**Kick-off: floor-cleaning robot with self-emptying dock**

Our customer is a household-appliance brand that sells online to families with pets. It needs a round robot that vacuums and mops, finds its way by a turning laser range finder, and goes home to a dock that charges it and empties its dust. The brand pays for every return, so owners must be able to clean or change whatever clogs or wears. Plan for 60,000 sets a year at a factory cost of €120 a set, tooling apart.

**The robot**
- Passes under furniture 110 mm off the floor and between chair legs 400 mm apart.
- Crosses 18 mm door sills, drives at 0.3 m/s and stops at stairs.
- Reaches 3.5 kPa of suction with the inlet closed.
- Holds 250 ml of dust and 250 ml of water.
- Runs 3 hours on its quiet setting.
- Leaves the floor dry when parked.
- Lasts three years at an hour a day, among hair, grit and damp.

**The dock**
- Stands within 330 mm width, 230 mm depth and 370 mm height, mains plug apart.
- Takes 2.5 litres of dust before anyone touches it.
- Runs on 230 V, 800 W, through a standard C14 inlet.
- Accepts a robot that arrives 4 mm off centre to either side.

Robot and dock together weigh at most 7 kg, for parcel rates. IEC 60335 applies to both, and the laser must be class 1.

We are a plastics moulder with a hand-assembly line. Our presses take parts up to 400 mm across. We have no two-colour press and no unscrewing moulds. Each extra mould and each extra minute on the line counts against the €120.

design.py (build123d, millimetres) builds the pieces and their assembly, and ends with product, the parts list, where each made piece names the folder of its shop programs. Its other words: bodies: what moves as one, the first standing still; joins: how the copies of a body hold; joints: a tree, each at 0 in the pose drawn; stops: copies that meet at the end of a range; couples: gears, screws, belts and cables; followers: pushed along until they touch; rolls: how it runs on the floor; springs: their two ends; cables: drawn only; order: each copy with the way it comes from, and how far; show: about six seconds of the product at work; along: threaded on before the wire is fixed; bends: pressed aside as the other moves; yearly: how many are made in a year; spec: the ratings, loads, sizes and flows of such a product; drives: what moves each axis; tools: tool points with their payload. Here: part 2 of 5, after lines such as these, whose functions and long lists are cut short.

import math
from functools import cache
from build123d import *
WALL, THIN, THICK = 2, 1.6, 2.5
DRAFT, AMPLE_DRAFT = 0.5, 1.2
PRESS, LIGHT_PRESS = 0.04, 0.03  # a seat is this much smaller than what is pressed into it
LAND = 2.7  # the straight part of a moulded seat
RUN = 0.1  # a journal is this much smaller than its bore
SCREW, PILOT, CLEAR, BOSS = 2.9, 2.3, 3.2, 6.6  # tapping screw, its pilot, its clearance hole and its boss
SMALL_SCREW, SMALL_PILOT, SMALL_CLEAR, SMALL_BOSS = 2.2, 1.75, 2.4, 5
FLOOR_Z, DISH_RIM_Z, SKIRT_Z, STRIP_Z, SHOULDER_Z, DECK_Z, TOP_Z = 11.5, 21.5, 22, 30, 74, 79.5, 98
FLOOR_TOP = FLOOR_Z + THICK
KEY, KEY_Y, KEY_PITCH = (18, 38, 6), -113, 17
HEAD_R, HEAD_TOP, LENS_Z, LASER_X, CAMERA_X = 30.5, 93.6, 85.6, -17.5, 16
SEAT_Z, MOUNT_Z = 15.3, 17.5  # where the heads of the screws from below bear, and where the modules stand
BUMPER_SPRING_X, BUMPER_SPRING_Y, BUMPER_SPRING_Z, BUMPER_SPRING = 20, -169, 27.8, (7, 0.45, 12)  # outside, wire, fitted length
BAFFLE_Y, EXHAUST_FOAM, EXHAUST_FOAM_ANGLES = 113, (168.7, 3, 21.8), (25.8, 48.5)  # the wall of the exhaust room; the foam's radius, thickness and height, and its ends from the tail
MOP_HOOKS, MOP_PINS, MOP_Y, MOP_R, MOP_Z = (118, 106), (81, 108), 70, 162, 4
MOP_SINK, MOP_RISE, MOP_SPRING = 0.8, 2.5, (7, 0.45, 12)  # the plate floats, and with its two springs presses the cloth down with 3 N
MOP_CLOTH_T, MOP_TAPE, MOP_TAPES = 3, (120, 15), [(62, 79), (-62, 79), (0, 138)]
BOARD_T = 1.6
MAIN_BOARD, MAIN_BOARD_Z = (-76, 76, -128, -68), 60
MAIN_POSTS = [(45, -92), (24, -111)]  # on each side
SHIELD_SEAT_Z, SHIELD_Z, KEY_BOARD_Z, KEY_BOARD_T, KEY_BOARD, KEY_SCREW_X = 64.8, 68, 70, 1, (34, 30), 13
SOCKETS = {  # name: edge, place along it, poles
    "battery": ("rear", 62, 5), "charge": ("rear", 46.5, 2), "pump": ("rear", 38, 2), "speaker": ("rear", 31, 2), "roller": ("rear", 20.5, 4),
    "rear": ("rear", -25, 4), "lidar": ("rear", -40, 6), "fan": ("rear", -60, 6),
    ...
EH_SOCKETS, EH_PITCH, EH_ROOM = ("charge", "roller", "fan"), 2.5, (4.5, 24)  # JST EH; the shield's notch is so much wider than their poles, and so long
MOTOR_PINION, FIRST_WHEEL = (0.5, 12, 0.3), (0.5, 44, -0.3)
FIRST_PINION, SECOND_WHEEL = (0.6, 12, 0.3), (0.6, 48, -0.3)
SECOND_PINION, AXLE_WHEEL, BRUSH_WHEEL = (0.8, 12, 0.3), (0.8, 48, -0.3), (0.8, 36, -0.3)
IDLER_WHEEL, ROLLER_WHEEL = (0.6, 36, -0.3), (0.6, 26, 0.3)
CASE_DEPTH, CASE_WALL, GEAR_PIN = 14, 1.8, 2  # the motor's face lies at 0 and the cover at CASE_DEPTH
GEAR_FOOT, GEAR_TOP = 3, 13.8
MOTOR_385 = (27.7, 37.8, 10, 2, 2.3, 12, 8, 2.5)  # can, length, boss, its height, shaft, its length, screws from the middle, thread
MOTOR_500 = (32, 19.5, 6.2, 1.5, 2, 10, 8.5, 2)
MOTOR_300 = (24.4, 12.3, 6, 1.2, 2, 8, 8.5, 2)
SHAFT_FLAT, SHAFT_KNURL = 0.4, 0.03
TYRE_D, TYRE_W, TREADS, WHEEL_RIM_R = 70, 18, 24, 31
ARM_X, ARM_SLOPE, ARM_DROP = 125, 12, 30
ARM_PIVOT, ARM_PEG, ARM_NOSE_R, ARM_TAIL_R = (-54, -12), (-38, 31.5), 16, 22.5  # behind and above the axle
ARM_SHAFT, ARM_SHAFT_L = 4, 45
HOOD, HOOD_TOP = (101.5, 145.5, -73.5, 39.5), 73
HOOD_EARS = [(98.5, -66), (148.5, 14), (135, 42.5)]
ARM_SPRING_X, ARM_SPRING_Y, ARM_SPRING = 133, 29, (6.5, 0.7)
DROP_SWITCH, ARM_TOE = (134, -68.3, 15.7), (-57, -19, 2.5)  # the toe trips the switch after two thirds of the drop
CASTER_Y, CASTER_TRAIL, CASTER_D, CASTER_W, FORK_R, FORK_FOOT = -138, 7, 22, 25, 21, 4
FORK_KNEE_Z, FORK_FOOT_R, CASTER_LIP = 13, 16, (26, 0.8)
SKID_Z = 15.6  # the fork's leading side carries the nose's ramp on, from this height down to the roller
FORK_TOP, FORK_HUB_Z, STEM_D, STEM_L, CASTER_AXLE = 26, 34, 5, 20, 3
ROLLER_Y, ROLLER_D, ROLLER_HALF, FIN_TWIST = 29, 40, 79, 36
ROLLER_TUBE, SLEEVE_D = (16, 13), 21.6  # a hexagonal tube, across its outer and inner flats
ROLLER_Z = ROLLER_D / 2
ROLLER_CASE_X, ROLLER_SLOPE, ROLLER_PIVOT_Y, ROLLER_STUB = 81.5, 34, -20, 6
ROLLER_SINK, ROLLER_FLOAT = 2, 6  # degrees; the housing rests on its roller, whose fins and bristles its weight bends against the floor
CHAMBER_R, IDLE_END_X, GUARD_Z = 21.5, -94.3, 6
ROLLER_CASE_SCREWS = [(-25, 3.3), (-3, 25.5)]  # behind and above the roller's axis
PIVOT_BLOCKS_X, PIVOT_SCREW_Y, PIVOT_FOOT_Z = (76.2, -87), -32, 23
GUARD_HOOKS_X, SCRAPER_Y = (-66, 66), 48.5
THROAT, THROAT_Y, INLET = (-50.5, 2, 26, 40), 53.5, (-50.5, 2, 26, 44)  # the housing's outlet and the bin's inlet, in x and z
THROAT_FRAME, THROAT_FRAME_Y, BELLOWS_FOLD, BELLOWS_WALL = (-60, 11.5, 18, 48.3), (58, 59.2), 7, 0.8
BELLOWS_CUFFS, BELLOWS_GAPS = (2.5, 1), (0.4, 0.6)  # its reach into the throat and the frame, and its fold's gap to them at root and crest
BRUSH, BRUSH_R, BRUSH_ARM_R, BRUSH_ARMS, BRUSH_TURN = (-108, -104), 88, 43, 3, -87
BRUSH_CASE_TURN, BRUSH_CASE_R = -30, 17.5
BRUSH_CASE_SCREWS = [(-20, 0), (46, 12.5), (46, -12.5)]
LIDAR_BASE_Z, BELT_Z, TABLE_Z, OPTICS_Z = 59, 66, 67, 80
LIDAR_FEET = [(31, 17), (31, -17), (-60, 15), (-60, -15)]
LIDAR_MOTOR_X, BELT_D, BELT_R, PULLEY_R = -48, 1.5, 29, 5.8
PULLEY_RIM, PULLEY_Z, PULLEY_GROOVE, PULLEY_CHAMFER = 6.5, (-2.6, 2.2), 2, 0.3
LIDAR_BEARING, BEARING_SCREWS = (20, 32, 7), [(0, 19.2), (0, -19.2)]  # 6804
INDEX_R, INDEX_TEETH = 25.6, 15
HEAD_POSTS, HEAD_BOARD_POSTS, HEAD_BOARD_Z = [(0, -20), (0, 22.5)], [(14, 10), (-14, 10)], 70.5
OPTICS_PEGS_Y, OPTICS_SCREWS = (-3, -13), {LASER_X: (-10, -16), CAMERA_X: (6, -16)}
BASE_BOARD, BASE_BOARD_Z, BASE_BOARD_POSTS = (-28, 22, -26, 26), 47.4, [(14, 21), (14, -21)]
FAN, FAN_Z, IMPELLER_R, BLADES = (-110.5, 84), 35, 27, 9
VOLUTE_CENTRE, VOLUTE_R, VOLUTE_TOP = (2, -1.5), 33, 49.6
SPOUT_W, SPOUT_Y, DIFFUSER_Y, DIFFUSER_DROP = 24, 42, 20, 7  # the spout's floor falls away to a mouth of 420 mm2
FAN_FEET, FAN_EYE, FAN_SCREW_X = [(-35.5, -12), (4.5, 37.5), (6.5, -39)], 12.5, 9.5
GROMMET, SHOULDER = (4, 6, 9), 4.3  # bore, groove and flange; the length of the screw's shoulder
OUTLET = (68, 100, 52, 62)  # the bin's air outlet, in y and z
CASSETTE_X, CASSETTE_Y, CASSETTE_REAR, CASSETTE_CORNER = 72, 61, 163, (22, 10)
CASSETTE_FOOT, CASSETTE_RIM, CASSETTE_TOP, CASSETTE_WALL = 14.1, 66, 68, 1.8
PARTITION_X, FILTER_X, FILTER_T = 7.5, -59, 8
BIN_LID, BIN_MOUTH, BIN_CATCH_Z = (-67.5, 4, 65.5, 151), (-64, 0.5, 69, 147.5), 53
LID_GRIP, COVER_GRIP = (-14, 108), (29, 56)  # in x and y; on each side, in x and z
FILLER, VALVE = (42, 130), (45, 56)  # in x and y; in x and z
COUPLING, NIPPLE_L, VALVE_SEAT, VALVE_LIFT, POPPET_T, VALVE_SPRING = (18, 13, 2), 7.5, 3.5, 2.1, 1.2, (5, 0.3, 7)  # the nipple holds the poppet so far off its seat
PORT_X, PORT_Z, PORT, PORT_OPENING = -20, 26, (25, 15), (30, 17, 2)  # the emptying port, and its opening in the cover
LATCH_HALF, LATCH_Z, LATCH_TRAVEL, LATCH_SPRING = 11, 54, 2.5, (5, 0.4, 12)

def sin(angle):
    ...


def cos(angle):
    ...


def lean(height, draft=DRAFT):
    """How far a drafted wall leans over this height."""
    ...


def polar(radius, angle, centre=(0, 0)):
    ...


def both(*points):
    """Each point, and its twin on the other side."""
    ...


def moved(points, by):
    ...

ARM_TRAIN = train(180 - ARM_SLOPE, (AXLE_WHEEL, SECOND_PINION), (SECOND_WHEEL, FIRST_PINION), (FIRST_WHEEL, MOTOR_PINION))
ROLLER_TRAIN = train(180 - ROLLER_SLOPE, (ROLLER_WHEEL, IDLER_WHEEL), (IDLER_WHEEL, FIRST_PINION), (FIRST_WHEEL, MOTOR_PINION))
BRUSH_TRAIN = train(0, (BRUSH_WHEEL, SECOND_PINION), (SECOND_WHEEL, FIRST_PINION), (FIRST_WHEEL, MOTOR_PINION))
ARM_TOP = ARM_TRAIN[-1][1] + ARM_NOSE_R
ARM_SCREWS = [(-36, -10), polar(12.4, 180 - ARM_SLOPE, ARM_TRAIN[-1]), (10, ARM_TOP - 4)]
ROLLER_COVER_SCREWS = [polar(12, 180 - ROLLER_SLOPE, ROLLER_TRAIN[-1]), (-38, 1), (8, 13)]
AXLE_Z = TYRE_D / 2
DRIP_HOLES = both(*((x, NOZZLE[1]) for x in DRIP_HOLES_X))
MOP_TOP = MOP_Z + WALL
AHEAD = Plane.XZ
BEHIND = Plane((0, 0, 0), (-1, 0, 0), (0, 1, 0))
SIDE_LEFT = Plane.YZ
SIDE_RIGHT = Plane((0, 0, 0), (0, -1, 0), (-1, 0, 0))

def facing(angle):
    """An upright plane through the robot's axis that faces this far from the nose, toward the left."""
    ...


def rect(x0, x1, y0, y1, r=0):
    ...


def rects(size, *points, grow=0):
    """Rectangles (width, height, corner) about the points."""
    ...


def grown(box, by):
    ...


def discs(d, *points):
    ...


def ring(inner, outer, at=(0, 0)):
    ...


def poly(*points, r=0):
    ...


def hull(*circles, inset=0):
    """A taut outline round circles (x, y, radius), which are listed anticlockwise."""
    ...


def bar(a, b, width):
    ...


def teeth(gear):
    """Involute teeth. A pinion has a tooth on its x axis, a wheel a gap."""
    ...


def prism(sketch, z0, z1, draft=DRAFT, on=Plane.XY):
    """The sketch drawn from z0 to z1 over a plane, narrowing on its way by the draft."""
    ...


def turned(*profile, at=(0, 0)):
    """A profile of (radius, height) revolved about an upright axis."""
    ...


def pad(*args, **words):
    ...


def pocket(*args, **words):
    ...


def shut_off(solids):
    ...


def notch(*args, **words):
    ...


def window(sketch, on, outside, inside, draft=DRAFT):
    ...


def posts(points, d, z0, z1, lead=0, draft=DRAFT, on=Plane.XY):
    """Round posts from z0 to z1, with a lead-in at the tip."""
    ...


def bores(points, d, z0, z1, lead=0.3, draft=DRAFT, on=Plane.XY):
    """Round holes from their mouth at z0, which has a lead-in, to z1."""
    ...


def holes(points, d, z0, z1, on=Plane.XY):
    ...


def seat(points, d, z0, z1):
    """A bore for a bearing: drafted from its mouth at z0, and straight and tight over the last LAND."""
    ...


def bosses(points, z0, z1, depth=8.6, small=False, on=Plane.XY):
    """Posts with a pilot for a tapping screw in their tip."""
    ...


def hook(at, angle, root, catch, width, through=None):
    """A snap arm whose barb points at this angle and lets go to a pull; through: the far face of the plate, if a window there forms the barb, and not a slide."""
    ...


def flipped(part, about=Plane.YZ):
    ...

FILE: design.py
def make_mop_plate():
    outline, rim = discs(2 * MOP_R) & rect(-200, 200, MOP_Y, 200), FLOOR_Z - MOP_RISE
    with BuildPart() as plate:
        pad(outline, MOP_Z, rim)
        pocket(discs(2 * MOP_R - 3.2) & rect(-200, 200, MOP_Y + THIN, 200), rim, MOP_TOP)
        holes(DRIP_HOLES, 9, MOP_Z, MOP_TOP)  # the drops fall through these onto the cloth
        pad(rects((240, 1.4), (0, MOP_Y + 12)) + rects((190, 1.4), (0, 118)) + rects((1.4, 30), *both((20, 133), (55, 133))), MOP_TOP, rim)
        posts(both(MOP_PINS), 4, MOP_TOP, MOP_TOP + MOP_SPRING[2] + 3.5, 0.6)
        posts(both(MOP_PINS), MOP_SPRING[0] - 2 * MOP_SPRING[1], MOP_TOP, MOP_TOP + 1.5, 0.3, 0)  # these grip the springs' ends
        for (x, y), angle in zip(both(MOP_HOOKS), (0, 180)):
            hook((x, y), angle, MOP_TOP, FLOOR_TOP + MOP_SINK, 8, MOP_Z)
    return plate.part


def make_hook_tape():
    with BuildPart() as tape:
        pad(rects(MOP_TAPE), MOP_CLOTH_T, MOP_Z, 0)
    return tape.part


def make_mop_cloth():
    with BuildPart() as cloth:
        with BuildSketch() as outline:
            add(discs(2 * MOP_R) & rect(-200, 200, MOP_Y, 200))
            fillet(outline.vertices(), 6)
        extrude(amount=MOP_CLOTH_T)
    return cloth.part


def make_main_board():
    with BuildPart() as board:
        pad(rect(*MAIN_BOARD, 3), 0, BOARD_T, 0)
        holes(both(*MAIN_POSTS), 2.7, 0, BOARD_T)
    return board.part


def make_board_shield():
    foot, top, keys = MAIN_BOARD_Z + BOARD_T, SHIELD_Z + 1.2, both((KEY_SCREW_X, KEY_Y))
    with BuildPart() as shield:
        pad(rect(*grown(MAIN_BOARD, 1.6), 4), top, SHIELD_Z - 1, 0)
        pocket(rect(*grown(MAIN_BOARD, 0.4), 2.8), SHIELD_Z - 1, SHIELD_Z, 0)
        notch(rects((23, 39, 1), (SOCKETS["battery"][1], MAIN_BOARD[3] + 2.4)), top, SHIELD_Z - 1, 0)  # room for the battery's socket
        for _, along, poles in map(SOCKETS.get, EH_SOCKETS):
            notch(rects((poles * EH_PITCH + EH_ROOM[0], EH_ROOM[1], 1), (along, MAIN_BOARD[3] + 2.4)), top, SHIELD_Z - 1, 0)
        posts(both(*MAIN_POSTS), 7.4, SHIELD_Z, foot)
        bores(both(*MAIN_POSTS), 4.9, top, SHIELD_SEAT_Z)
        holes(both(*MAIN_POSTS), SMALL_CLEAR, foot, SHIELD_SEAT_Z)
        posts(keys, SMALL_BOSS, SHIELD_Z, SHIELD_Z - 5)
        bosses(keys, top, KEY_BOARD_Z, 6.1, True)
    return shield.part


def make_key_board():
    with BuildPart() as board:
        pad(rects((*KEY_BOARD, 2)), 0, KEY_BOARD_T, 0)
        holes(both((KEY_SCREW_X, 0)), SMALL_CLEAR, 0, KEY_BOARD_T)
    return board.part


# ---------------------------------------------------------------- Caster


def make_caster_fork():
    half, back = CASTER_W / 2 + 0.4, CASTER_D / 2 - CASTER_TRAIL + 0.6
    inside = discs(2 * FORK_R - 3.2)

    def over_skid(lift):
        return prism(poly((-30, FORK_FOOT + lift), (back, FORK_FOOT + lift), (FORK_R, SKID_Z + lift), (30, SKID_Z + lift), (30, 40), (-30, 40)), -30, 30, 0, SIDE_LEFT)[0]

    with BuildPart() as fork:  # a bowl; when the robot drives, its side at +y leads
        add(turned((0, FORK_TOP), (FORK_R, FORK_TOP), (FORK_R - 0.2, FORK_KNEE_Z), (FORK_FOOT_R, FORK_FOOT), (0, FORK_FOOT)) & over_skid(0))
        pocket(inside & rect(-half, half, -30, back), FORK_FOOT, FORK_TOP - WALL)
        pocket(rect(-half + 0.1, half - 0.1, -30, -CASTER_TRAIL), FORK_FOOT, SKID_Z)
        cores = prism(inside - rect(-half - 2.2, half + 2.2, -30, back + THIN), FORK_TOP, FORK_FOOT)[0]
        add(cores & over_skid(2.4) & turned((0, FORK_TOP), (FORK_R, FORK_TOP), (FORK_R, FORK_KNEE_Z + 3.4), (FORK_FOOT_R, FORK_FOOT + 3.4), (0, FORK_FOOT + 3.4)), mode=Mode.SUBTRACT)
        posts([(0, 0)], 9, FORK_TOP, FORK_HUB_Z, 0.4)
        bores([(0, 0)], STEM_D + 0.3, FORK_TOP - WALL, FORK_HUB_Z)
        for on in (SIDE_LEFT, SIDE_RIGHT):
            window(discs(CASTER_AXLE - PRESS, (-CASTER_TRAIL * on.x_dir.Y, CASTER_D / 2)), on, 24, 11, 0)
    return fork.part


def make_caster_roller():
    half = CASTER_W / 2
    with BuildPart() as roller:
        with BuildSketch(Plane.XZ):
            with BuildLine():
                crown = ThreePointArc((7, -half), (CASTER_D / 2, 0), (7, half))
                Polyline(crown @ 1, (0, half), (0, -half), crown @ 0)
            make_face()
        revolve(axis=Axis.Z)
        for way in (1, -1):  # cored from both ends
            add(turned((3, way * half), (6.1, way * half), (5.95, 0.7 * way), (3.15, 0.7 * way)), mode=Mode.SUBTRACT)
            bores([(0, 0)], CASTER_AXLE + 0.35, way * half, 0)
    return roller.part


STEM_PROFILE = [(0, -1.4), (3.9, -1.4), (4.2, -1.1), (4.2, 0), (STEM_D / 2 + 0.2, 0), (STEM_D / 2, 0.2), (STEM_D / 2, STEM_L - 0.4), (STEM_D / 2 - 0.4, STEM_L), (0, STEM_L)]


def make_caster_stem():
    with BuildPart() as stem:
        add(turned(*STEM_PROFILE))
    return stem.part


# ---------------------------------------------------------------- Gears and gear cases

AXIS = [(0, 0)]


def beyond_flat(shaft):
    return rect(shaft / 2 - SHAFT_FLAT, shaft, -shaft, shaft)


def motor_pinion(shaft):
    with BuildPart() as pinion:
        pad(teeth(MOTOR_PINION), GEAR_FOOT, GEAR_FOOT + 5.5, 0)
        pocket(discs(shaft - PRESS) - beyond_flat(shaft - PRESS), GEAR_FOOT, GEAR_FOOT + 5.5, 0)
        bores(AXIS, shaft - PRESS, GEAR_FOOT, GEAR_FOOT + 0.3, 0.2, 0)
    return pinion.part


def make_motor_pinion():
    return motor_pinion(MOTOR_385[4])


def make_brush_pinion():
    return motor_pinion(MOTOR_500[4])


def gear_hub():
    posts(AXIS, 4.6, GEAR_FOOT, GEAR_TOP, draft=0)
    for end in (GEAR_FOOT, GEAR_TOP):
        bores(AXIS, GEAR_PIN + RUN + 0.09, end, (GEAR_FOOT + GEAR_TOP) / 2, 0.2)


def make_first_gear():
    with BuildPart() as gear:
        pad(teeth(FIRST_WHEEL), 4.3, 7.8, 0)
        pocket(ring(4.6, 17.4), 4.3, 5.8, 0)
        pad(teeth(FIRST_PINION), 7.8, GEAR_TOP - 0.3, 0)
        gear_hub()
    return gear.part


def make_second_gear():
    with BuildPart() as gear:
        pad(teeth(SECOND_WHEEL), 9.3, GEAR_TOP - 0.5, 0)
        pocket(ring(6, 23.6), GEAR_TOP - 0.5, 11.3, 0)
        pad(teeth(SECOND_PINION), GEAR_FOOT + 0.3, 9.3, 0)
        gear_hub()
    return gear.part


def make_idler_gear():
    with BuildPart() as gear:
        pad(teeth(IDLER_WHEEL), 8.6, GEAR_TOP - 0.5, 0)
        pocket(ring(4.6, 16.4), GEAR_TOP - 0.5, 10.8, 0)
        gear_hub()
    return gear.part


def hexagon(flats):
    return poly(*(polar(flats / 2 / cos(30), 60 * k) for k in range(6)))


def make_axle_gear():
    with BuildPart() as gear:
        pad(teeth(AXLE_WHEEL), GEAR_FOOT + 0.3, 8.8, 0)
        bores(AXIS, 32.4, GEAR_FOOT + 0.3, 6.8, 0)
        posts(AXIS, 11, 6.8, 6.15)
        posts(AXIS, 8 - RUN / 2, 6.15, -2.15, 0.3)  # runs in the 8 x 12 bush
        pad(hexagon(6.2), -2.15, -9.8)
        posts(AXIS, 8.4, 8.8, GEAR_TOP)
        posts(AXIS, 6.4 - RUN, GEAR_TOP, CASE_DEPTH + WALL, 0.3, 0)
        bores(AXIS, 3.8, CASE_DEPTH + WALL, 0, 0)
        bores(AXIS, PILOT, -9.8, -1.8)
    return gear.part


def make_brush_gear():
    with BuildPart() as gear:
        pad(teeth(BRUSH_WHEEL), GEAR_FOOT + 0.3, 8.8, 0)
        pocket(ring(7.6, 22.6), 8.8, 5.3)
        posts(AXIS, 8, GEAR_FOOT + 0.3, WALL + 0.2)
        posts(AXIS, 5.4 - RUN, WALL + 0.2, 0.3, 0.3, 0)
        posts(AXIS, 7.6, 8.8, GEAR_TOP)
        posts(AXIS, 6 - RUN / 2, GEAR_TOP, 22.6)  # runs in the 6 x 10 bush; the brush is drawn against its shoulder
        pad(rects((4.1, 4.1)), 22.6, 26.65)
        bores(AXIS, 3, 0.3, 19.4, 0)
        bores(AXIS, SMALL_PILOT, 26.65, 21, 0.2)
    return gear.part


def make_roller_gear():
    with BuildPart() as gear:
        pad(teeth(ROLLER_WHEEL), 8.6, GEAR_TOP - 0.5, 0)
        posts(AXIS, 11 - RUN / 2, 8.6, -2, 0.4)
        posts(AXIS, 8, GEAR_TOP - 0.5, GEAR_TOP)
        posts(AXIS, 6.4 - RUN, GEAR_TOP, CASE_DEPTH + WALL, 0.3, 0)
        pocket(rects((5.7, 5.7)), -2, 7)
        bores(AXIS, 3.8, CASE_DEPTH + WALL, 9, 0)
    return gear.part


def motor_screws(axes, slope, motor):
    return [polar(motor[6], slope + turn, axes[-1]) for turn in (90, -90)]


def gear_case(circles, axes, slope, motor, screws, small=True):
    """The tray that carries the motor, the gears' pins and the cover's screws."""
    pad(hull(*circles), 0, CASE_DEPTH, AMPLE_DRAFT)
    pocket(hull(*circles, inset=CASE_WALL), CASE_DEPTH, WALL, AMPLE_DRAFT)
    bosses(screws, WALL, CASE_DEPTH, CASE_DEPTH - WALL - 0.5, small)
    posts(axes[1:-1], 4.8, WALL, GEAR_FOOT - 0.2, draft=0)
    bores(axes[-1:], motor[2] + 0.1, 0, WALL, draft=0)
    holes(motor_screws(axes, slope, motor), motor[7] + 0.25, 0, WALL)


def pin_seats(axes, z0, z1):
    bores(axes[1:-1], GEAR_PIN - LIGHT_PRESS, z0, z1, 0.2, 0)


def gear_cover(circles, screws, d):
    pad(hull(*circles, inset=lean(CASE_DEPTH, AMPLE_DRAFT)), CASE_DEPTH, CASE_DEPTH + WALL, 0)
    holes(screws, d, CASE_DEPTH, CASE_DEPTH + WALL)



ARM_CIRCLES = [(0, 0, ARM_TAIL_R), (*ARM_SCREWS[2], 4), (*ARM_TRAIN[-1], ARM_NOSE_R), (*ARM_PIVOT, 6.5)]
TUBE_ENDS = (HOOD[0] + 2.2 - ARM_X, HOOD[1] - 2.2 - ARM_X)


def spring_ear(z0, z1):
    pad(hull((*ARM_PEG, 3.5), (ARM_PEG[0] - 5, ARM_TOP - 2.5, 2), (ARM_PEG[0] + 5, ARM_TOP - 2.5, 2)), z0, z1, 0)


@cache
def make_left_arm():
    with BuildPart() as arm:
        gear_case(ARM_CIRCLES, ARM_TRAIN, 180 - ARM_SLOPE, MOTOR_385, ARM_SCREWS)
        pin_seats(ARM_TRAIN, GEAR_FOOT - 0.2, 1)
        spring_ear(0, WALL)
        posts([ARM_PEG], 3.6, WALL, CASE_DEPTH)
        posts([ARM_PEG], 2.4, CASE_DEPTH, CASE_DEPTH + WALL - 0.2, 0.3, 0)
        pad(hull((*ARM_PIVOT, 5), ARM_TOE), 0, WALL, 0)
        pad(ring(MOTOR_385[0] + 0.1, 2 * ARM_NOSE_R - 0.1, ARM_TRAIN[-1]), 0, HOOD[0] - ARM_X - 0.5, 1)  # sleeve round the motor
        posts([ARM_PIVOT], 10.6, WALL, CASE_DEPTH)
        posts([ARM_PIVOT], 8.4, 0, TUBE_ENDS[0])
        for end in (TUBE_ENDS[0], CASE_DEPTH):
            bores([ARM_PIVOT], ARM_SHAFT + RUN + 2 * lean(abs(end + 4)), end, -4)
        posts(AXIS, 15.4, WALL, 6)
        seat(AXIS, 12, 0, 6)
    return arm.part


def make_right_arm():
    return flipped(make_left_arm())


@cache
def make_left_arm_cover():
    with BuildPart() as cover:
        gear_cover(ARM_CIRCLES, ARM_SCREWS, SMALL_CLEAR)
        pin_seats(ARM_TRAIN, CASE_DEPTH, CASE_DEPTH + 1.1)
        spring_ear(CASE_DEPTH, CASE_DEPTH + WALL)
        holes([ARM_PEG], 2.5, CASE_DEPTH, CASE_DEPTH + WALL)
        posts([ARM_PIVOT], 8.4, CASE_DEPTH + WALL, TUBE_ENDS[1])
        bores([ARM_PIVOT], ARM_SHAFT + RUN + 0.08, TUBE_ENDS[1], CASE_DEPTH)
        bores(AXIS, 6.4, CASE_DEPTH, CASE_DEPTH + WALL, draft=0)
    return cover.part


def make_right_arm_cover():
    return flipped(make_left_arm_cover())


WHEEL_MIDDLE = -1 - TYRE_W / 2


def wheel_rim():
    crown = WHEEL_RIM_R - 0.2
    return turned((0, -1), (crown, -1), (WHEEL_RIM_R, WHEEL_MIDDLE), (crown, -1 - TYRE_W), (0, -1 - TYRE_W))


def make_wheel():
    with BuildPart() as wheel:
        add(wheel_rim())
        bores(AXIS, 2 * WHEEL_RIM_R - 4, -1, WHEEL_MIDDLE + 0.2, 0, 2)
        bores(AXIS, 2 * WHEEL_RIM_R - 4, -1 - TYRE_W, WHEEL_MIDDLE - WALL, 0, 2)
        posts(AXIS, 11, WHEEL_MIDDLE, -2.15)
        spokes = [bar(polar(4.8, 60 * k + 30), polar(WHEEL_RIM_R - 1.4, 60 * k + 30), 1.4) for k in range(6)]
        pad(Sketch(spokes), WHEEL_MIDDLE, -3.5)
        pocket(hexagon(6.3), -2.15, WHEEL_MIDDLE + 0.2)
        holes(AXIS, CLEAR, WHEEL_MIDDLE - WALL, WHEEL_MIDDLE + 0.2)
    return wheel.part


def make_tyre():
    step = 360 / TREADS
    with BuildPart() as tyre:
        add(turned((0, -1), (AXLE_Z - 0.3, -1), (AXLE_Z, WHEEL_MIDDLE), (AXLE_Z - 0.3, -1 - TYRE_W), (0, -1 - TYRE_W)))
        for edge, way, turn in ((-1, -1, 0), (-1 - TYRE_W, 1, step / 2)):
            grooves = [poly(*(polar(r, turn + k * step + a) for r, a in ((AXLE_Z - 2, -2), (AXLE_Z + 1, -3.2), (AXLE_Z + 1, 3.2), (AXLE_Z - 2, 2)))) for k in range(TREADS)]
            pocket(Sketch(grooves), edge, edge + way * (TYRE_W / 2 - 1), 1)
        add(wheel_rim(), mode=Mode.SUBTRACT)
    return tyre.part


def sleeve_centre(drop):
    """Where the motor's axis lies, in y and z, when the arm has dropped so far."""
    u, v = (a - b for a, b in zip(ARM_TRAIN[-1], ARM_PIVOT))
    return ARM_PIVOT[0] + u * cos(drop) + v * sin(drop), AXLE_Z + ARM_PIVOT[1] + v * cos(drop) - u * sin(drop)


@cache
def make_left_hood():
    x0, x1, y0, y1 = HOOD
    roof, pivot, peg_z = HOOD_TOP - CASE_WALL, (ARM_PIVOT[0], AXLE_Z + ARM_PIVOT[1]), AXLE_Z + ARM_PEG[1]
    sleeve = ARM_NOSE_R - 0.05 - lean(ARM_X - x0 - 2, 1)
    stop_y, low = sleeve_centre(ARM_DROP)
    with BuildPart() as hood:
        pad(rect(x0, x1, y0 - 10, y1, 3), MOUNT_Z, HOOD_TOP)
        notch(rect(x0 + CASE_WALL, x1 - CASE_WALL, y0 - 20, y1 - CASE_WALL, 1.2), MOUNT_Z, roof)
        pocket(poly((y0 - 30, 0), (y0, 0), (y0 + 0.4, 52), (-52, HOOD_TOP + 1), (y0 - 30, HOOD_TOP + 1)), x0 - 5, x1 + 5, 0, SIDE_LEFT)
        posts(HOOD_EARS, 7.4, MOUNT_Z, MOUNT_Z + 7.8)
        bores(HOOD_EARS, PILOT, MOUNT_Z, MOUNT_Z + 7.8)
        pad(rects((4, 10), (ARM_X + 1.4, 0), (ARM_X + CASE_DEPTH + 0.4, 0)), roof, AXLE_Z + ARM_TOP)  # the arm's upper stop
        pad(rects((3, 3.6), (ARM_SPRING_X, ARM_SPRING_Y)), roof, peg_z - 4)  # the spring's hook
        pad(rect(ARM_SPRING_X - 1.4, ARM_SPRING_X + 1.4, ARM_SPRING_Y, ARM_SPRING_Y + 4.4), peg_z - 1.5, peg_z - 4, 0)
        notch(rect(ARM_SPRING_X - 1.7, ARM_SPRING_X + 1.7, ARM_SPRING_Y + 1.7, ARM_SPRING_Y + 5), HOOD_TOP, peg_z - 1.5)
        window(rect(-stop_y - sleeve, -y0 + 5, low - sleeve - 0.5, AXLE_Z + ARM_TOP + 0.6, 2), SIDE_RIGHT, 4 - x0, -x0 - 3, 0)  # its rear edge is the lower stop
        window(discs(ARM_SHAFT - PRESS, (-pivot[0], pivot[1])), SIDE_RIGHT, 12 - x0, -x0 - 3, 0)
        window(discs(ARM_SHAFT - PRESS, pivot), SIDE_LEFT, x1 + 3, x1 - 3, 0)
    return hood.part


def make_right_hood():
    return flipped(make_left_hood())


def coil(outside, wire, length):
    with BuildPart() as spring:
        pad(ring(outside - 2 * wire, outside), 0, length, 0)
    return spring.part


ARM_SPRING_L = ARM_SPRING_Y - ARM_PEG[0] - 3.6


def make_arm_spring():
    return coil(*ARM_SPRING, ARM_SPRING_L)


def make_bumper_spring():
    return coil(*BUMPER_SPRING)


def make_mop_spring():
    return coil(*MOP_SPRING)


def make_valve_spring():
    return coil(*VALVE_SPRING)


def make_latch_spring():
    return coil(*LATCH_SPRING)


# ---------------------------------------------------------------- Main roller

ROLLER_PIVOT = (ROLLER_PIVOT_Y - ROLLER_Y, 0)
ROLLER_CIRCLES = [(0, 0, 11.5), (*ROLLER_COVER_SCREWS[2], 4), (*ROLLER_CASE_SCREWS[1], 4.6), (*ROLLER_TRAIN[-1], 15.5), (*ROLLER_PIVOT, 5)]
CAP_X, CAP_HALF = (-ROLLER_HALF - 8, -ROLLER_HALF - 1), 7
IDLE_PIN, IDLE_PIN_Z, IDLE_BUSH = (3, 12), -4, (3.02, 6, 4)  # a steel pin in the idle plug runs in a sintered bush in the cap


def make_roller_gear_case():
    with BuildPart() as case:
        gear_case(ROLLER_CIRCLES, ROLLER_TRAIN, 180 - ROLLER_SLOPE, MOTOR_385, ROLLER_COVER_SCREWS)
        pin_seats(ROLLER_TRAIN, GEAR_FOOT - 0.2, 1)
        posts(AXIS, 14.6, WALL, 8.4)
        bores(AXIS, 11.15, 8.4, 0)
        holes(ROLLER_CASE_SCREWS, SMALL_CLEAR, 0, WALL)
        posts([ROLLER_PIVOT], ROLLER_STUB, 0, -11, 0.5)
        bores([ROLLER_PIVOT], 2.4, -11, 0, 0)
    return case.part


def make_roller_gear_cover():
    with BuildPart() as cover:
        gear_cover(ROLLER_CIRCLES, ROLLER_COVER_SCREWS, SMALL_CLEAR)
        pin_seats(ROLLER_TRAIN, CASE_DEPTH, CASE_DEPTH + 1.1)
        bores(AXIS, 6.4, CASE_DEPTH, CASE_DEPTH + WALL, draft=0)
    return cover.part

def make_roller_housing():
    axis, foot, outer = (ROLLER_Y, ROLLER_Z), GUARD_Z + WALL, CHAMBER_R + WALL
    x0, x1 = IDLE_END_X, ROLLER_CASE_X
    above = rect(-30, 80, ROLLER_Z, 80)
    with BuildPart() as housing:
        add(prism(discs(2 * outer, axis) & above, x0, x1 + 1, 0, SIDE_LEFT)[0] & prism(rect(x0, x1 + 1, -30, 80), ROLLER_Z, 60)[0])
        pad(rect(x0, x1 + 1, ROLLER_Y - outer, ROLLER_Y + outer), ROLLER_Z, foot)
        pad(rect(THROAT[0] - WALL, THROAT[1] + WALL, ROLLER_Y, THROAT_Y + 0.3), ROLLER_Z, THROAT[3] + WALL)
        for u, v in ROLLER_CASE_SCREWS:
            pad(rect(x1 - 7, x1 + 1, ROLLER_Y + u - 3, ROLLER_Y + u + 3), ROLLER_Z, ROLLER_Z + v + 2.8)
        pad(rects((12, 2 * outer + 2.4), *[(x, ROLLER_Y) for x in GUARD_HOOKS_X]), ROLLER_Z, ROLLER_Z + 3, 0)  # ledges for the guard's hooks
        room = (discs(2 * CHAMBER_R, axis) & above) + poly(*[(ROLLER_Y + k * (CHAMBER_R + more), z) for k, more, z in ((-1, 0, ROLLER_Z), (1, 0, ROLLER_Z), (1, 0.2, foot), (-1, 0.2, foot))])
        bulkhead = rect(CAP_X[0] + 0.6, CAP_X[0] + 2.4, -30, 80)
        add([prism(room, x0, x1, 0, SIDE_LEFT)[0] & solid for solid in prism(rect(x0 + 1.8, x1 - 1.8, -30, 80) - bulkhead, foot, 60)], mode=Mode.SUBTRACT)
        pocket(rects((5, 2 * CAP_HALF + 0.4), (CAP_X[0] + 1.5, ROLLER_Y)), foot, ROLLER_Z + CAP_HALF + 0.05)
        # The idle arm, with its stub and its two stops
        pad(rect(x0, x0 + WALL, ROLLER_PIVOT_Y - 25, ROLLER_Y - outer + 1), ROLLER_Z, ROLLER_Z + 7)
        pad(rect(x0, x0 + WALL, ROLLER_PIVOT_Y - 25, ROLLER_Y - outer + 1), ROLLER_Z, FLOOR_TOP + 0.05 + 25 * sin(ROLLER_FLOAT))
        posts([(ROLLER_PIVOT_Y, ROLLER_Z)], ROLLER_STUB - 0.1, x0 + 1, x0 + 13, 0.5, 0, SIDE_LEFT)
        pad(rect(-100, x0 + 1, ROLLER_Y - 4, ROLLER_Y + 4), ROLLER_Z, MOUNT_Z, 0)
        window(rect(-5, 60, 0, 60), SIDE_LEFT, x1 + 3, x1, 0)
        window(discs(12, axis), SIDE_LEFT, x1 + 3, x1 - 3, 0)
        window(discs(SMALL_PILOT - 0.05, *moved(ROLLER_CASE_SCREWS, axis)), SIDE_LEFT, x1 + 3, x1 - 5.4, 0)
        window(rect(-THROAT[1] - 4, -THROAT[0] + 4, ROLLER_Z + 2, 50), BEHIND, THROAT_Y + 3, THROAT_Y, 0)
        window(rect(-THROAT[1], -THROAT[0], *THROAT[2:], 2), BEHIND, THROAT_Y + 3, ROLLER_Y + 6)
    return housing.part


def make_pivot_block():
    top = PIVOT_FOOT_Z + 2.5
    with BuildPart() as block:
        pad(rect(-5, 5, PIVOT_SCREW_Y - 4, ROLLER_PIVOT_Y + 5.4, 1), top, PIVOT_FOOT_Z, 0)
        pad(rect(-5, 5, ROLLER_PIVOT_Y - 5.4, ROLLER_PIVOT_Y + 5.4, 1), PIVOT_FOOT_Z, FLOOR_TOP + 0.6)
        holes([(0, PIVOT_SCREW_Y)], CLEAR, PIVOT_FOOT_Z, top)
        window(discs(ROLLER_STUB + 0.3, (ROLLER_PIVOT_Y, ROLLER_Z)), SIDE_LEFT, 6, -6)
    return block.part


def make_roller_guard():
    top, reach = GUARD_Z + WALL, CHAMBER_R + WALL + 1.3
    with BuildPart() as guard:
        pad(rect(IDLE_END_X, ROLLER_CASE_X - 0.3, ROLLER_Y - reach - 2.2, ROLLER_Y + reach + 2.2, 3), top, GUARD_Z, 0)
        chamfer(guard.edges().group_by(Axis.Z)[0], 0.6)
        pocket(rect(-ROLLER_HALF - 0.8, ROLLER_HALF + 0.5, ROLLER_Y - 17, ROLLER_Y + 17, 0.5), GUARD_Z, top, 1)
        pad(rects((2 * ROLLER_HALF, 4.1), (0, SCRAPER_Y)) - rects((2 * ROLLER_HALF - 3, 1.5), (0, SCRAPER_Y)), GUARD_Z, GUARD_Z - 2.4, 1)
        pad(rects((WALL, 12), (CAP_X[0] + 4, ROLLER_Y)), top, ROLLER_Z - CAP_HALF - 0.05)  # cradle and back stop of the roller's cap
        pad(rects((WALL, 10), (CAP_X[0] - 1.15, ROLLER_Y)), top, ROLLER_Z + 2)
        pad(rects((THIN, 3), *[(x, ROLLER_Y + way * 19.4) for x in (IDLE_END_X + 2.75, ROLLER_CASE_X - 2.75) for way in (1, -1)]), top, top + 2.5)  # locating pegs
        for x in GUARD_HOOKS_X:
            for way in (1, -1):
                hook((x, ROLLER_Y + way * reach), -90 * way, top, ROLLER_Z + 3, 9, GUARD_Z)
    return guard.part


def make_scraper():
    with BuildPart() as blade:
        pad(rects((2 * ROLLER_HALF - 3.2, GUARD_Z)), 0, 1.5, 0)
    return blade.part


def make_roller_tube():
    with BuildPart() as tube:
        pad(hexagon(ROLLER_TUBE[0]) - hexagon(ROLLER_TUBE[1]), 2 - ROLLER_HALF, ROLLER_HALF - 2, 0)
    return tube.part


def roller_plug():
    bore = ROLLER_TUBE[1]
    posts(AXIS, SLEEVE_D + 0.4, 0, WALL, draft=0)
    pad(hexagon(bore + PRESS), 0, -LAND, 0)
    pad(hexagon(bore), -LAND, -10, 3)
    bores(AXIS, bore - 3.4, -10, 0, 0, 2)


def make_drive_plug():
    with BuildPart() as plug:
        roller_plug()
        pad(rects((5.55, 5.55)), WALL, WALL + 5.3)
        bores(AXIS, 2.4, 0, WALL + 3.5, 0)
    return plug.part


def make_idle_plug():
    with BuildPart() as plug:
        roller_plug()
        posts(AXIS, IDLE_BUSH[1] - 0.4, WALL, WALL + 0.8)
        posts(AXIS, IDLE_BUSH[1], 0, IDLE_PIN_Z - 1.4)
        bores(AXIS, IDLE_PIN[0] - PRESS, WALL + 0.8, IDLE_PIN_Z, draft=0)
    return plug.part


def make_roller_cap():
    with BuildPart() as cap:  # its mouth lies at z = 0
        pad(rects((2 * CAP_HALF, 2 * CAP_HALF, 1.5)), CAP_X[1] - CAP_X[0], 0)
        pocket(rects((2 * CAP_HALF - 3, 2 * CAP_HALF - 3, 0.6)) - discs(IDLE_BUSH[1] + 3), 0, 5.2)
        bores(AXIS, IDLE_BUSH[1] - PRESS, 0, IDLE_BUSH[2], draft=0)
        holes(AXIS, IDLE_PIN[0] + 1, IDLE_BUSH[2], 5.5)
    return cap.part


def chevron(section):
    """A row in the form of a V: its ends lead, and sweep the dirt to its tip, which lies before the throat."""
    tip = sum(THROAT[:2]) / 2
    start = Location((0, 0, tip), (0, 0, -FIN_TWIST / 2)) * section.face()
    return [Solid.extrude_linear_with_rotation(start, (0, 0, tip), (0, 0, way * (ROLLER_HALF - 2) - tip), way * FIN_TWIST) for way in (1, -1)]


def make_roller_sleeve():
    with BuildPart() as sleeve:
        pad(discs(SLEEVE_D) - hexagon(ROLLER_TUBE[0]), 2 - ROLLER_HALF, ROLLER_HALF - 2, 0)
        fin = chevron(poly((SLEEVE_D / 2 - 1, -0.9), (ROLLER_Z, -0.45), (ROLLER_Z, 0.45), (SLEEVE_D / 2 - 1, 0.9)))
        add([Rotation(0, 0, turn) * half for turn in (60, 120, 240, 300) for half in fin])
    return sleeve.part


def make_bristle_strip():
    with BuildPart() as strip:
        add(chevron(rect(5, ROLLER_D, -1.1, 1.1) & ring(SLEEVE_D + 0.02, ROLLER_D)))
    return strip.part


def make_throat_bellows():
    start, end, (root, crest) = THROAT_Y, THROAT_FRAME_Y[0], BELLOWS_GAPS
    with BuildPart() as bellows:  # 30 Shore A; its cuffs are bonded into the housing and the frame; its fold opens to 16 mm, of which the float takes 9.4
        for t, mode in ((0, Mode.ADD), (BELLOWS_WALL, Mode.SUBTRACT)):
            rows = [(start - BELLOWS_CUFFS[0], THROAT, 0), (start + root + t, THROAT, 0), (start + crest + t, INLET, BELLOWS_FOLD),
                    (end - crest - t, INLET, BELLOWS_FOLD), (end - root - t, INLET, 0), (end + BELLOWS_CUFFS[1], INLET, 0)]  # place, opening and growth
            loft([AHEAD.offset(-y) * rect(*grown(opening, more - t), 2 + more - t).face() for y, opening, more in rows], ruled=True, mode=mode)
    return bellows.part


def make_throat_frame():
    with BuildPart() as frame:
        pad(rect(*THROAT_FRAME, 1) - rect(*INLET, 2), -THROAT_FRAME_Y[0], -THROAT_FRAME_Y[1], 0, AHEAD)
    return frame.part


def make_throat_gasket():
    with BuildPart() as gasket:  # the cassette squeezes it by a third
        pad(rect(*grown(INLET, 4), 5) - rect(*INLET, 2), 0, 3, 0)
    return gasket.part



BRUSH_CIRCLES = [(*BRUSH_CASE_SCREWS[0], 4.4), (0, 0, BRUSH_CASE_R), (*BRUSH_TRAIN[-1], BRUSH_CASE_R), (0, 0, BRUSH_CASE_R)]
ARM_PARTING_Z, TUFT_Z, TUFT_ROOT, TUFT_HOLE, TUFT_DEPTH = 5.6, 5, 2.55, 2.5, 5.5


def make_brush_gear_case():
    with BuildPart() as case:
        gear_case(BRUSH_CIRCLES, BRUSH_TRAIN, 0, MOTOR_500, BRUSH_CASE_SCREWS, False)
        pin_seats(BRUSH_TRAIN, GEAR_FOOT - 0.2, 0.9)
        bores(AXIS, 5.4, WALL, 0, draft=0)
    return case.part


def make_brush_gear_cover():
    with BuildPart() as cover:
        gear_cover(BRUSH_CIRCLES, BRUSH_CASE_SCREWS, CLEAR)
        posts(BRUSH_TRAIN[1:-1], 5, CASE_DEPTH + WALL, CASE_DEPTH + 3)
        pin_seats(BRUSH_TRAIN, CASE_DEPTH, CASE_DEPTH + 1)
        posts(AXIS, 13.6, CASE_DEPTH + WALL, CASE_DEPTH + 4)
        seat(AXIS, 10, CASE_DEPTH + 4, CASE_DEPTH)
    return cover.part


def side_brush_moulding():
    top = FLOOR_Z - 0.6
    with BuildPart() as brush:
        for k in range(BRUSH_ARMS):
            side = Plane((0, 0, 0), (*polar(1, 360 * k / BRUSH_ARMS), 0), (*polar(1, 360 * k / BRUSH_ARMS - 90), 0))
            with BuildSketch(side) as arm:
                Polygon((6, ARM_PARTING_Z - 1.1), (BRUSH_ARM_R, TUFT_Z - 2.3), (BRUSH_ARM_R, TUFT_Z + 2.3), (6, 10), align=None)
            limb = extrude(arm.sketch, 2.7, both=True, mode=Mode.PRIVATE)
            add(limb.solid().chamfer(1.1, None, limb.edges().sort_by(SortBy.LENGTH)[-4:]))
        add(turned((0, 2.6), (7, 2.6), (10.5, ARM_PARTING_Z), (10.3, top), (0, top)))
        pocket(ring(8.6, 17), top, 6.7)
        pocket(rects((4.2, 4.2)), top, 6.7)
        bores(AXIS, 5.2, 2.6, 5.2)
        holes(AXIS, SMALL_CLEAR, 5.2, 6.7)
    return brush.part


def make_side_brush():
    with BuildPart() as brush:
        add(side_brush_moulding())
        for k in range(BRUSH_ARMS):
            holes([(0, TUFT_Z)], TUFT_HOLE, BRUSH_ARM_R + 2, BRUSH_ARM_R - TUFT_DEPTH, facing(90 + 360 * k / BRUSH_ARMS))
    return brush.part


def make_tuft():
    rows = ((BRUSH_ARM_R, 0, TUFT_Z, 2.6, 1.8), (55, -0.3, 2.9, 3.4, 1.6), (68, -1, 1.5, 4.6, 1.1), (BRUSH_R, -3, 0.5, 6.5, 0.5))  # radius, sweep, height, half width, half thickness; the floor bends its tip up
    with BuildPart() as tuft:
        for r, sweep_back, z, width, thick in rows:
            with BuildSketch(Plane.YZ.offset(r)):
                with Locations((sweep_back, z)):
                    Ellipse(width, thick)
        loft()
        posts([(0, TUFT_Z)], TUFT_ROOT, BRUSH_ARM_R + 1, BRUSH_ARM_R - 5, 0.3, 0, SIDE_LEFT)
    return tuft.part



LIDAR_PLATE_TOP = LIDAR_BASE_Z + WALL
BEARING_Z = LIDAR_PLATE_TOP - LIDAR_BEARING[2]
FORK_SENSOR = (7.6, 5)


def make_lidar_base():
    motor = (LIDAR_MOTOR_X, 0)
    with BuildPart() as base:
        outline = hull((0, 0, 32), (*motor, 15))
        for foot in LIDAR_FEET:
            outline += bar(foot, motor if foot[0] < 0 else (0, 0), 9)
        pad(outline, LIDAR_BASE_Z, LIDAR_PLATE_TOP, 0)
        posts(AXIS, LIDAR_BEARING[1] + 4.4, LIDAR_BASE_Z, BEARING_Z - THIN, draft=2)
        posts(BEARING_SCREWS, 6.2, LIDAR_BASE_Z, LIDAR_PLATE_TOP - 9.7)
        bores(BEARING_SCREWS, PILOT, LIDAR_PLATE_TOP, LIDAR_PLATE_TOP - 9.7)
        seat(AXIS, LIDAR_BEARING[1], LIDAR_PLATE_TOP, BEARING_Z)
        holes(AXIS, LIDAR_BEARING[1] - 3, BEARING_Z - THIN, BEARING_Z)
        bosses(BASE_BOARD_POSTS, LIDAR_BASE_Z, BASE_BOARD_Z + BOARD_T, 6, True)
        holes(LIDAR_FEET, CLEAR, LIDAR_BASE_Z, LIDAR_PLATE_TOP)
        bores([motor], MOTOR_300[2] + 0.1, LIDAR_BASE_Z, LIDAR_PLATE_TOP, draft=0)
        holes(motor_screws([motor], 0, MOTOR_300), 2.25, LIDAR_BASE_Z, LIDAR_PLATE_TOP)
        pocket(rects(FORK_SENSOR, (-INDEX_R - 1, 0), grow=0.03), LIDAR_BASE_Z, LIDAR_PLATE_TOP, 0)
    return base.part


def make_turntable():
    bore, groove, under = LIDAR_BEARING[0], BELT_R - BELT_D / 2, TABLE_Z - WALL
    with BuildPart() as table:
        add(turned((bore / 2 - 1.8, BEARING_Z), (bore / 2 - 0.4, BEARING_Z), (bore / 2 - 0.06, BEARING_Z + 0.5), (bore / 2 + PRESS / 2, LIDAR_PLATE_TOP - LAND), (bore / 2 + PRESS / 2, LIDAR_PLATE_TOP), (11.4, LIDAR_PLATE_TOP), (11.5, under),
                   (groove - 1.2, under), (groove - 1.2, under - 1.3), (HEAD_R, under - 1.3), (HEAD_R, under), (groove, under), (groove, TABLE_Z), (bore / 2 - 1.6, TABLE_Z)))
        step = 360 / INDEX_TEETH
        index = [ring(2 * INDEX_R - 1.2, 2 * INDEX_R + 1.2) & poly((0, 0), polar(40, k * step), polar(40, (k + (0.5 if k else 0.3)) * step)) for k in range(INDEX_TEETH)]
        pad(Sketch(index), under, under - 3, 0)
        pad(Sketch([rects((8, THIN), *[(x, y) for y in OPTICS_PEGS_Y]) + rects((THIN, 10), (x, sum(OPTICS_PEGS_Y) / 2)) for x in OPTICS_SCREWS]), TABLE_Z, OPTICS_Z)
        pegs = [(x, y) for x in OPTICS_SCREWS for y in OPTICS_PEGS_Y]  # two pegs aim the laser, two the camera, and a screw holds each
        posts(pegs, 3, TABLE_Z, OPTICS_Z)
        posts(pegs, 2, OPTICS_Z, OPTICS_Z + 2, 0.3, 0)
        bosses(list(OPTICS_SCREWS.values()), TABLE_Z, OPTICS_Z, 6, True)
        bosses(HEAD_POSTS, TABLE_Z, HEAD_TOP - 4, 5.6, True)
        bosses(HEAD_BOARD_POSTS, TABLE_Z, HEAD_BOARD_Z, HEAD_BOARD_Z - under, True)
        holes([(-10, 19)], 2.4, under, TABLE_Z)
    return table.part


def make_lidar_head():
    with BuildPart() as head:
        posts(AXIS, 2 * HEAD_R, TABLE_Z, HEAD_TOP, draft=AMPLE_DRAFT)
        fillet(head.edges().group_by(Axis.Z)[-1], 1.2)
        bores(AXIS, 2 * HEAD_R - 3.2, TABLE_Z, HEAD_TOP - THIN, 0, AMPLE_DRAFT)
        pad(Sketch([bar(polar(HEAD_R - 3.4, a), polar(HEAD_R - 2, a), 1.6) for a in (0, 135, 180, 45)]), HEAD_TOP - THIN, HEAD_TOP - 6)
        posts(HEAD_POSTS, 7.6, HEAD_TOP - THIN, HEAD_TOP - 4)
        bores(HEAD_POSTS, 4.8, HEAD_TOP, HEAD_TOP - 2.4, 0)
        holes(HEAD_POSTS, SMALL_CLEAR, HEAD_TOP - 4, HEAD_TOP - 2.4)
        window(discs(8.6, (LASER_X, LENS_Z)) + rects((13.4, 10.2, 4.4), (CAMERA_X, LENS_Z)), AHEAD, 33, 14)
    return head.part


def make_lidar_pulley():
    with BuildPart() as pulley:
        posts(AXIS, 2 * PULLEY_RIM, *PULLEY_Z, PULLEY_CHAMFER, 0)
        pocket(ring(2 * PULLEY_R - BELT_D, 2 * PULLEY_RIM), -PULLEY_GROOVE / 2, PULLEY_GROOVE / 2, 0)
        bores(AXIS, MOTOR_300[4], *reversed(PULLEY_Z), 0.1, 0)
    return pulley.part


def make_lidar_belt():
    turn = math.degrees(math.acos((BELT_R - PULLEY_R) / -LIDAR_MOTOR_X))
    motor = (LIDAR_MOTOR_X, 0)
    big, small = [polar(BELT_R, 180 + k * turn) for k in (1, -1)], [polar(PULLEY_R, 180 + k * turn, motor) for k in (1, -1)]
    with BuildPart() as belt:
        with BuildLine() as middle:
            run = Line(small[0], big[0])
            ThreePointArc(big[0], (BELT_R, 0), big[1])
            Line(big[1], small[1])
            ThreePointArc(small[1], (LIDAR_MOTOR_X - PULLEY_R, 0), small[0])
        with BuildSketch(Plane(run @ 0, z_dir=run % 0)):
            Circle(BELT_D / 2)
        sweep(path=middle.wire())
    return belt.part


def make_head_board():
    with BuildPart() as board:
        pad(poly((-20, 4), (-9, 4), (-9, -12), (9, -12), (9, 4), (20, 4), (20, 18), (-20, 18), r=1.5), 0, KEY_BOARD_T, 0)
        holes(HEAD_BOARD_POSTS, SMALL_CLEAR, 0, KEY_BOARD_T)
    return board.part


def make_lidar_board():
    with BuildPart() as board:
        pad(rect(*BASE_BOARD, 2), 0, BOARD_T, 0)
        holes(BASE_BOARD_POSTS, SMALL_CLEAR, 0, BOARD_T)
    return board.part


# ---------------------------------------------------------------- Fan

VOLUTE_X = VOLUTE_CENTRE[0] + VOLUTE_R
IMPELLER_Z, BLADE_H = FAN_Z + 4, 7
BLADE_PEGS = [polar(19, 120 * k - 30) for k in range(3)]
FAN_LID_TOP = VOLUTE_TOP + THIN
DUCT_MOUTH_X = -CASSETTE_X - 1.9 - FAN[0]


def spout(inset=0, beyond=0):
    return rect(VOLUTE_X - SPOUT_W + inset, VOLUTE_X - inset, VOLUTE_CENTRE[1], SPOUT_Y + beyond)


def volute(inset=0, beyond=0):
    return discs(2 * (VOLUTE_R - inset), VOLUTE_CENTRE) + spout(inset, beyond)


def diffuser(floor):
    """The wedge by which the spout's floor falls."""
    return prism(poly((DIFFUSER_Y, floor), (2 * SPOUT_Y - DIFFUSER_Y, floor - 2 * DIFFUSER_DROP), (2 * SPOUT_Y - DIFFUSER_Y, floor)), 0, 40, 0, SIDE_LEFT)[0]


def make_fan_volute():
    with BuildPart() as housing:
        pad(volute(), FAN_Z, VOLUTE_TOP, AMPLE_DRAFT)
        add(prism(spout(), FAN_Z, FAN_Z - 10)[0] & diffuser(FAN_Z))
        notch(volute(THIN, 2), VOLUTE_TOP, FAN_Z + THIN, AMPLE_DRAFT)
        shut_off([prism(spout(THIN, 2), VOLUTE_TOP, FAN_Z - 10, AMPLE_DRAFT)[0] & diffuser(FAN_Z + THIN)])
        for foot in FAN_FEET:
            pad(bar(foot, (0.7 * foot[0], 0.7 * foot[1]), GROMMET[2] + 0.4), FAN_Z, FAN_Z + 1.5, 0)
        holes(FAN_FEET, GROMMET[1], FAN_Z, FAN_Z + 1.5)
        bores(AXIS, 9.1, FAN_Z, FAN_Z + THIN, draft=0)
        holes(both((FAN_SCREW_X, 0)), 2.75, FAN_Z, FAN_Z + THIN)
    return housing.part


def fan_duct(inset=0, beyond=0):
    y0, y1 = (y - FAN[1] for y in OUTLET[:2])
    return hull((0, 0, (y1 - y0) / 2 + THIN), (60, 0, (y1 - y0) / 2 + THIN), inset=inset) & rect(-30, DUCT_MOUTH_X + beyond, -30, 30)


def make_fan_cover():
    with BuildPart() as cover:
        pad(volute(0.3) + fan_duct(), VOLUTE_TOP, FAN_LID_TOP, 0)
        pad(ring(2 * VOLUTE_R - 5.9, 2 * VOLUTE_R - 3.5, VOLUTE_CENTRE) - rect(VOLUTE_X - SPOUT_W - 3, 40, -6, 40), VOLUTE_TOP, VOLUTE_TOP - 0.8, 0)
        pad(fan_duct(THIN + 0.05) - fan_duct(THIN + 0.85, 2), FAN_LID_TOP, FAN_LID_TOP + 0.8, 0)  # locates the duct
        bores(AXIS, 2 * FAN_EYE + 3.4, FAN_LID_TOP, VOLUTE_TOP, 0.6, 0)
    return cover.part


def make_fan_duct():
    with BuildPart() as duct:
        pad(fan_duct(), FAN_LID_TOP, OUTLET[3] + THIN, AMPLE_DRAFT)
        notch(fan_duct(THIN, 2), FAN_LID_TOP, OUTLET[3], AMPLE_DRAFT)
    return duct.part


def make_impeller():
    top = IMPELLER_Z + 1.2
    with BuildPart() as impeller:
        posts(AXIS, 2 * IMPELLER_R, IMPELLER_Z, top, draft=0)
        with BuildSketch() as blade:
            with BuildLine():
                for turn in (0, 1):
                    ThreePointArc(polar(FAN_EYE - 1, 7 * turn), polar(19, 6 * turn - 33), polar(IMPELLER_R - 0.3, 5 * turn - 56))
                Line(polar(FAN_EYE - 1, 0), polar(FAN_EYE - 1, 7))
                Line(polar(IMPELLER_R - 0.3, -56), polar(IMPELLER_R - 0.3, -51))
            make_face()
        pad(Sketch([Rotation(0, 0, 360 * k / BLADES) * blade.sketch.face() for k in range(BLADES)]), top, top + BLADE_H)
        posts(BLADE_PEGS, 1, top + BLADE_H, top + BLADE_H + 0.9, 0.15, 0)
        add(turned((0, top), (5, top), (3, top + 2), (2.6, top + 5.5), (0, top + 5.5)))
        bores(AXIS, 3 - LIGHT_PRESS, IMPELLER_Z, top + 5.5, draft=0)
    return impeller.part


def make_impeller_shroud():
    z = IMPELLER_Z + 1.2 + BLADE_H
    with BuildPart() as shroud:
        add(turned((FAN_EYE + 0.6, z), (IMPELLER_R, z), (IMPELLER_R, z + 1.1), (FAN_EYE + 1.2, z + 1.1), (FAN_EYE + 1.1, z + 3.4), (FAN_EYE, z + 3.4), (FAN_EYE, z + 0.6)))
        holes(BLADE_PEGS, 1.1, z, z + 1.1)
    return shroud.part


def make_fan_gasket():
    width, height = OUTLET[1] - OUTLET[0], OUTLET[3] - OUTLET[2]
    with BuildPart() as gasket:
        pad(rects((width, height, 1), grow=4) - rects((width, height, 1)), 0, 3, 0)
    return gasket.part


def make_exhaust_foam():
    (r, t, height), (start, end) = EXHAUST_FOAM, EXHAUST_FOAM_ANGLES
    with BuildPart() as foam:  # a flat strip, as it lies bent in the shell behind the vents
        pad(ring(2 * r, 2 * (r + t)) & poly((0, 0), polar(2 * r, 90 + start), polar(2 * r, 90 + end)), 0, height, 0)
    return foam.part


# ---------------------------------------------------------------- Cassette: bin and tank

INLET_PLUGS = [(INLET[0] + 10, INLET[3] + 7.5), (INLET[1] - 10, INLET[3] + 7.5)]
PORT_PLUGS = [(PORT_X + k * 8, PORT_Z + PORT[1] / 2 + 3.5) for k in (1, -1)]
PLUG_D = 3


def cassette_plan(inset=0):
    x, front, rear, (along, back) = CASSETTE_X - inset, CASSETTE_Y + inset, CASSETTE_REAR - inset, CASSETTE_CORNER
    return poly((-x, front), (x, front), (x, rear - back + inset / 4), (x - along + 0.8 * inset, rear), (along - x - 0.8 * inset, rear), (-x, rear - back + inset / 4), r=3.5 - inset)


def make_cassette():
    floor = CASSETTE_FOOT + CASSETTE_WALL
    with BuildPart() as tub:
        pad(cassette_plan(), CASSETTE_RIM, CASSETTE_FOOT)
        pocket(cassette_plan(CASSETTE_WALL), CASSETTE_RIM, floor)
        filter_ribs = rects((2.4, 120), (FILTER_X, 112)) - rect(*grown(BIN_MOUTH, -3))
        pad((rects((2.3, 120), (PARTITION_X, 112)) + filter_ribs) & cassette_plan(1.2), floor, CASSETTE_RIM)
        pocket(rect(FILTER_X - 2, FILTER_X + 2, BIN_LID[2] - 2.1, BIN_LID[3] + 2.1), CASSETTE_RIM, CASSETTE_RIM - 3.1)  # the top's frame closes this gap
        window(rect(*INLET, 2) + discs(PLUG_D, *INLET_PLUGS) + discs(7, VALVE), AHEAD, 2 - CASSETTE_Y, -CASSETTE_Y - 3, 0)
        window(rects((*PORT, 2), (-PORT_X, PORT_Z)) + discs(PLUG_D, *[(-x, z) for x, z in PORT_PLUGS]), BEHIND, CASSETTE_REAR + 2, CASSETTE_REAR - 3, 0)
        window(rect(-OUTLET[1], -OUTLET[0], *OUTLET[2:], 1), SIDE_RIGHT, CASSETTE_X + 2, CASSETTE_X - 3, 0)
    return tub.part


BIN_HOOK_X = (BIN_MOUTH[0] + BIN_MOUTH[1]) / 2
LEDGE_Z = CASSETTE_RIM - 1


def make_cassette_top():
    with BuildPart() as top:
        pad(cassette_plan(), CASSETTE_RIM, CASSETTE_TOP, 0)
        pad(rect(*grown(BIN_LID, 2), 4), CASSETTE_RIM, CASSETTE_RIM - 3, 0)
        pad(rects((16, THIN), (BIN_HOOK_X, BIN_MOUTH[2] - THIN / 2), (BIN_HOOK_X, BIN_MOUTH[3] + THIN / 2)), CASSETTE_RIM - 3, BIN_CATCH_Z)
        posts([FILLER], 23.6, CASSETTE_RIM, CASSETTE_RIM - 2.4, draft=0)
        pocket(rect(*BIN_LID, 2), CASSETTE_TOP, LEDGE_Z, 0)
        pocket(rect(*BIN_MOUTH, 0.5), LEDGE_Z, CASSETTE_RIM - 3, 0)
        holes([FILLER], 20.4, CASSETTE_TOP, CASSETTE_RIM - 0.6)
        holes([FILLER], 14, CASSETTE_RIM - 0.6, CASSETTE_RIM - 2.4)
    return top.part


def make_bin_lid():
    with BuildPart() as lid:
        pad(rect(*grown(BIN_LID, -0.25), 1.75), CASSETTE_RIM, CASSETTE_TOP, 0)
        pad(rects((22, 32, 3), LID_GRIP), CASSETTE_RIM, CASSETTE_RIM - 5)
        pocket(rects((8.4, 28.4, 1.2), *moved(both((5, 0)), LID_GRIP)), CASSETTE_TOP, CASSETTE_RIM - 3.2)  # finger and thumb pinch the rib between these wells
        for y, angle in ((BIN_MOUTH[2] + 0.05, -90), (BIN_MOUTH[3] - 0.05, 90)):
            hook((BIN_HOOK_X, y), angle, CASSETTE_RIM, BIN_CATCH_Z, 10)
    return lid.part


def make_bin_gasket():
    with BuildPart() as gasket:
        pad(rect(*grown(BIN_LID, -0.1), 1.9) - rect(*grown(BIN_MOUTH, 0.3), 0.8), 0, 1.5, 0)
    return gasket.part


def make_tank_plug():
    with BuildPart() as plug:
        add(turned((0, 0), (10, 0), (10, 1.4), (0, 1.4)))
        add(turned((5.4, 0), (7.25, 0), (7.25, -2), (7.7, -2.4), (6.6, -4.4), (5.4, -4.4)))
        pad(rects((12, 1.6, 0.7)), 1.4, 2.5, 0)
        holes([(0, 3)], 0.8, 0, 1.4)  # lets air in as the pump draws
    return plug.part


POPPET_Z = VALVE_SEAT + VALVE_LIFT
VALVE_CAP_Z = POPPET_Z + POPPET_T + VALVE_SPRING[2]


def make_tank_valve():
    with BuildPart() as valve:  # a sleeve that seals on the coupling's nipple, from -z; its inner end is the poppet's seat
        add(turned((2.3, -1), (5, -1), (5, 0), (3.7, 0), (3.7, CASSETTE_WALL + 0.1), (4.3, CASSETTE_WALL + 0.2), (3.2, VALVE_SEAT), (1.75, VALVE_SEAT), (1.75, 0)))
    return valve.part


def make_valve_poppet():
    with BuildPart() as poppet:  # its spring shuts the tank as the cassette is drawn out; the water passes its flats
        pad(discs(6.3) & hexagon(5.6), POPPET_Z, POPPET_Z + POPPET_T, 0)
        posts(AXIS, 3.8, POPPET_Z + POPPET_T, VALVE_CAP_Z - 1, 0.4)
        bores(AXIS, 1.6, VALVE_CAP_Z - 1, POPPET_Z + POPPET_T, 0)
    return poppet.part


def make_valve_cap():
    foot, roof = CASSETTE_WALL, VALVE_CAP_Z + 1.4
    with BuildPart() as cap:
        add(turned((4.7, foot), (6.2, foot), (6.15, VALVE_SEAT + 1.6), (4.8, VALVE_SEAT + 1.6), (4.7, roof), (2, roof), (1.95, roof + 5.5), (1.5, roof + 6), (0.9, roof + 6),
                   (0.97, VALVE_CAP_Z), (3.3, VALVE_CAP_Z), (3.4, VALVE_SEAT + 0.2), (4.65, VALVE_SEAT + 0.2)))
    return cap.part


def flap(opening, plugs):
    """A rubber door that hangs on two plugs, whose heads are drawn through the wall; this lies at +z."""
    neck, head = PLUG_D / 2 + 0.1, CASSETTE_WALL + 0.05
    with BuildPart() as door:
        pad(rect(opening[0] - 1.5, opening[1] + 1.5, opening[2] - 1.5, plugs[0][1] + 2.8, 1.5), 0, -1, 0)
        add([turned((0, 0), (neck, 0), (neck, head), (neck + 0.7, head), (neck + 0.7, head + 0.6), (1, head + 2.6), (0, head + 2.6), at=p) for p in plugs])
    return door.part


def make_inlet_flap():
    return flap(INLET, INLET_PLUGS)
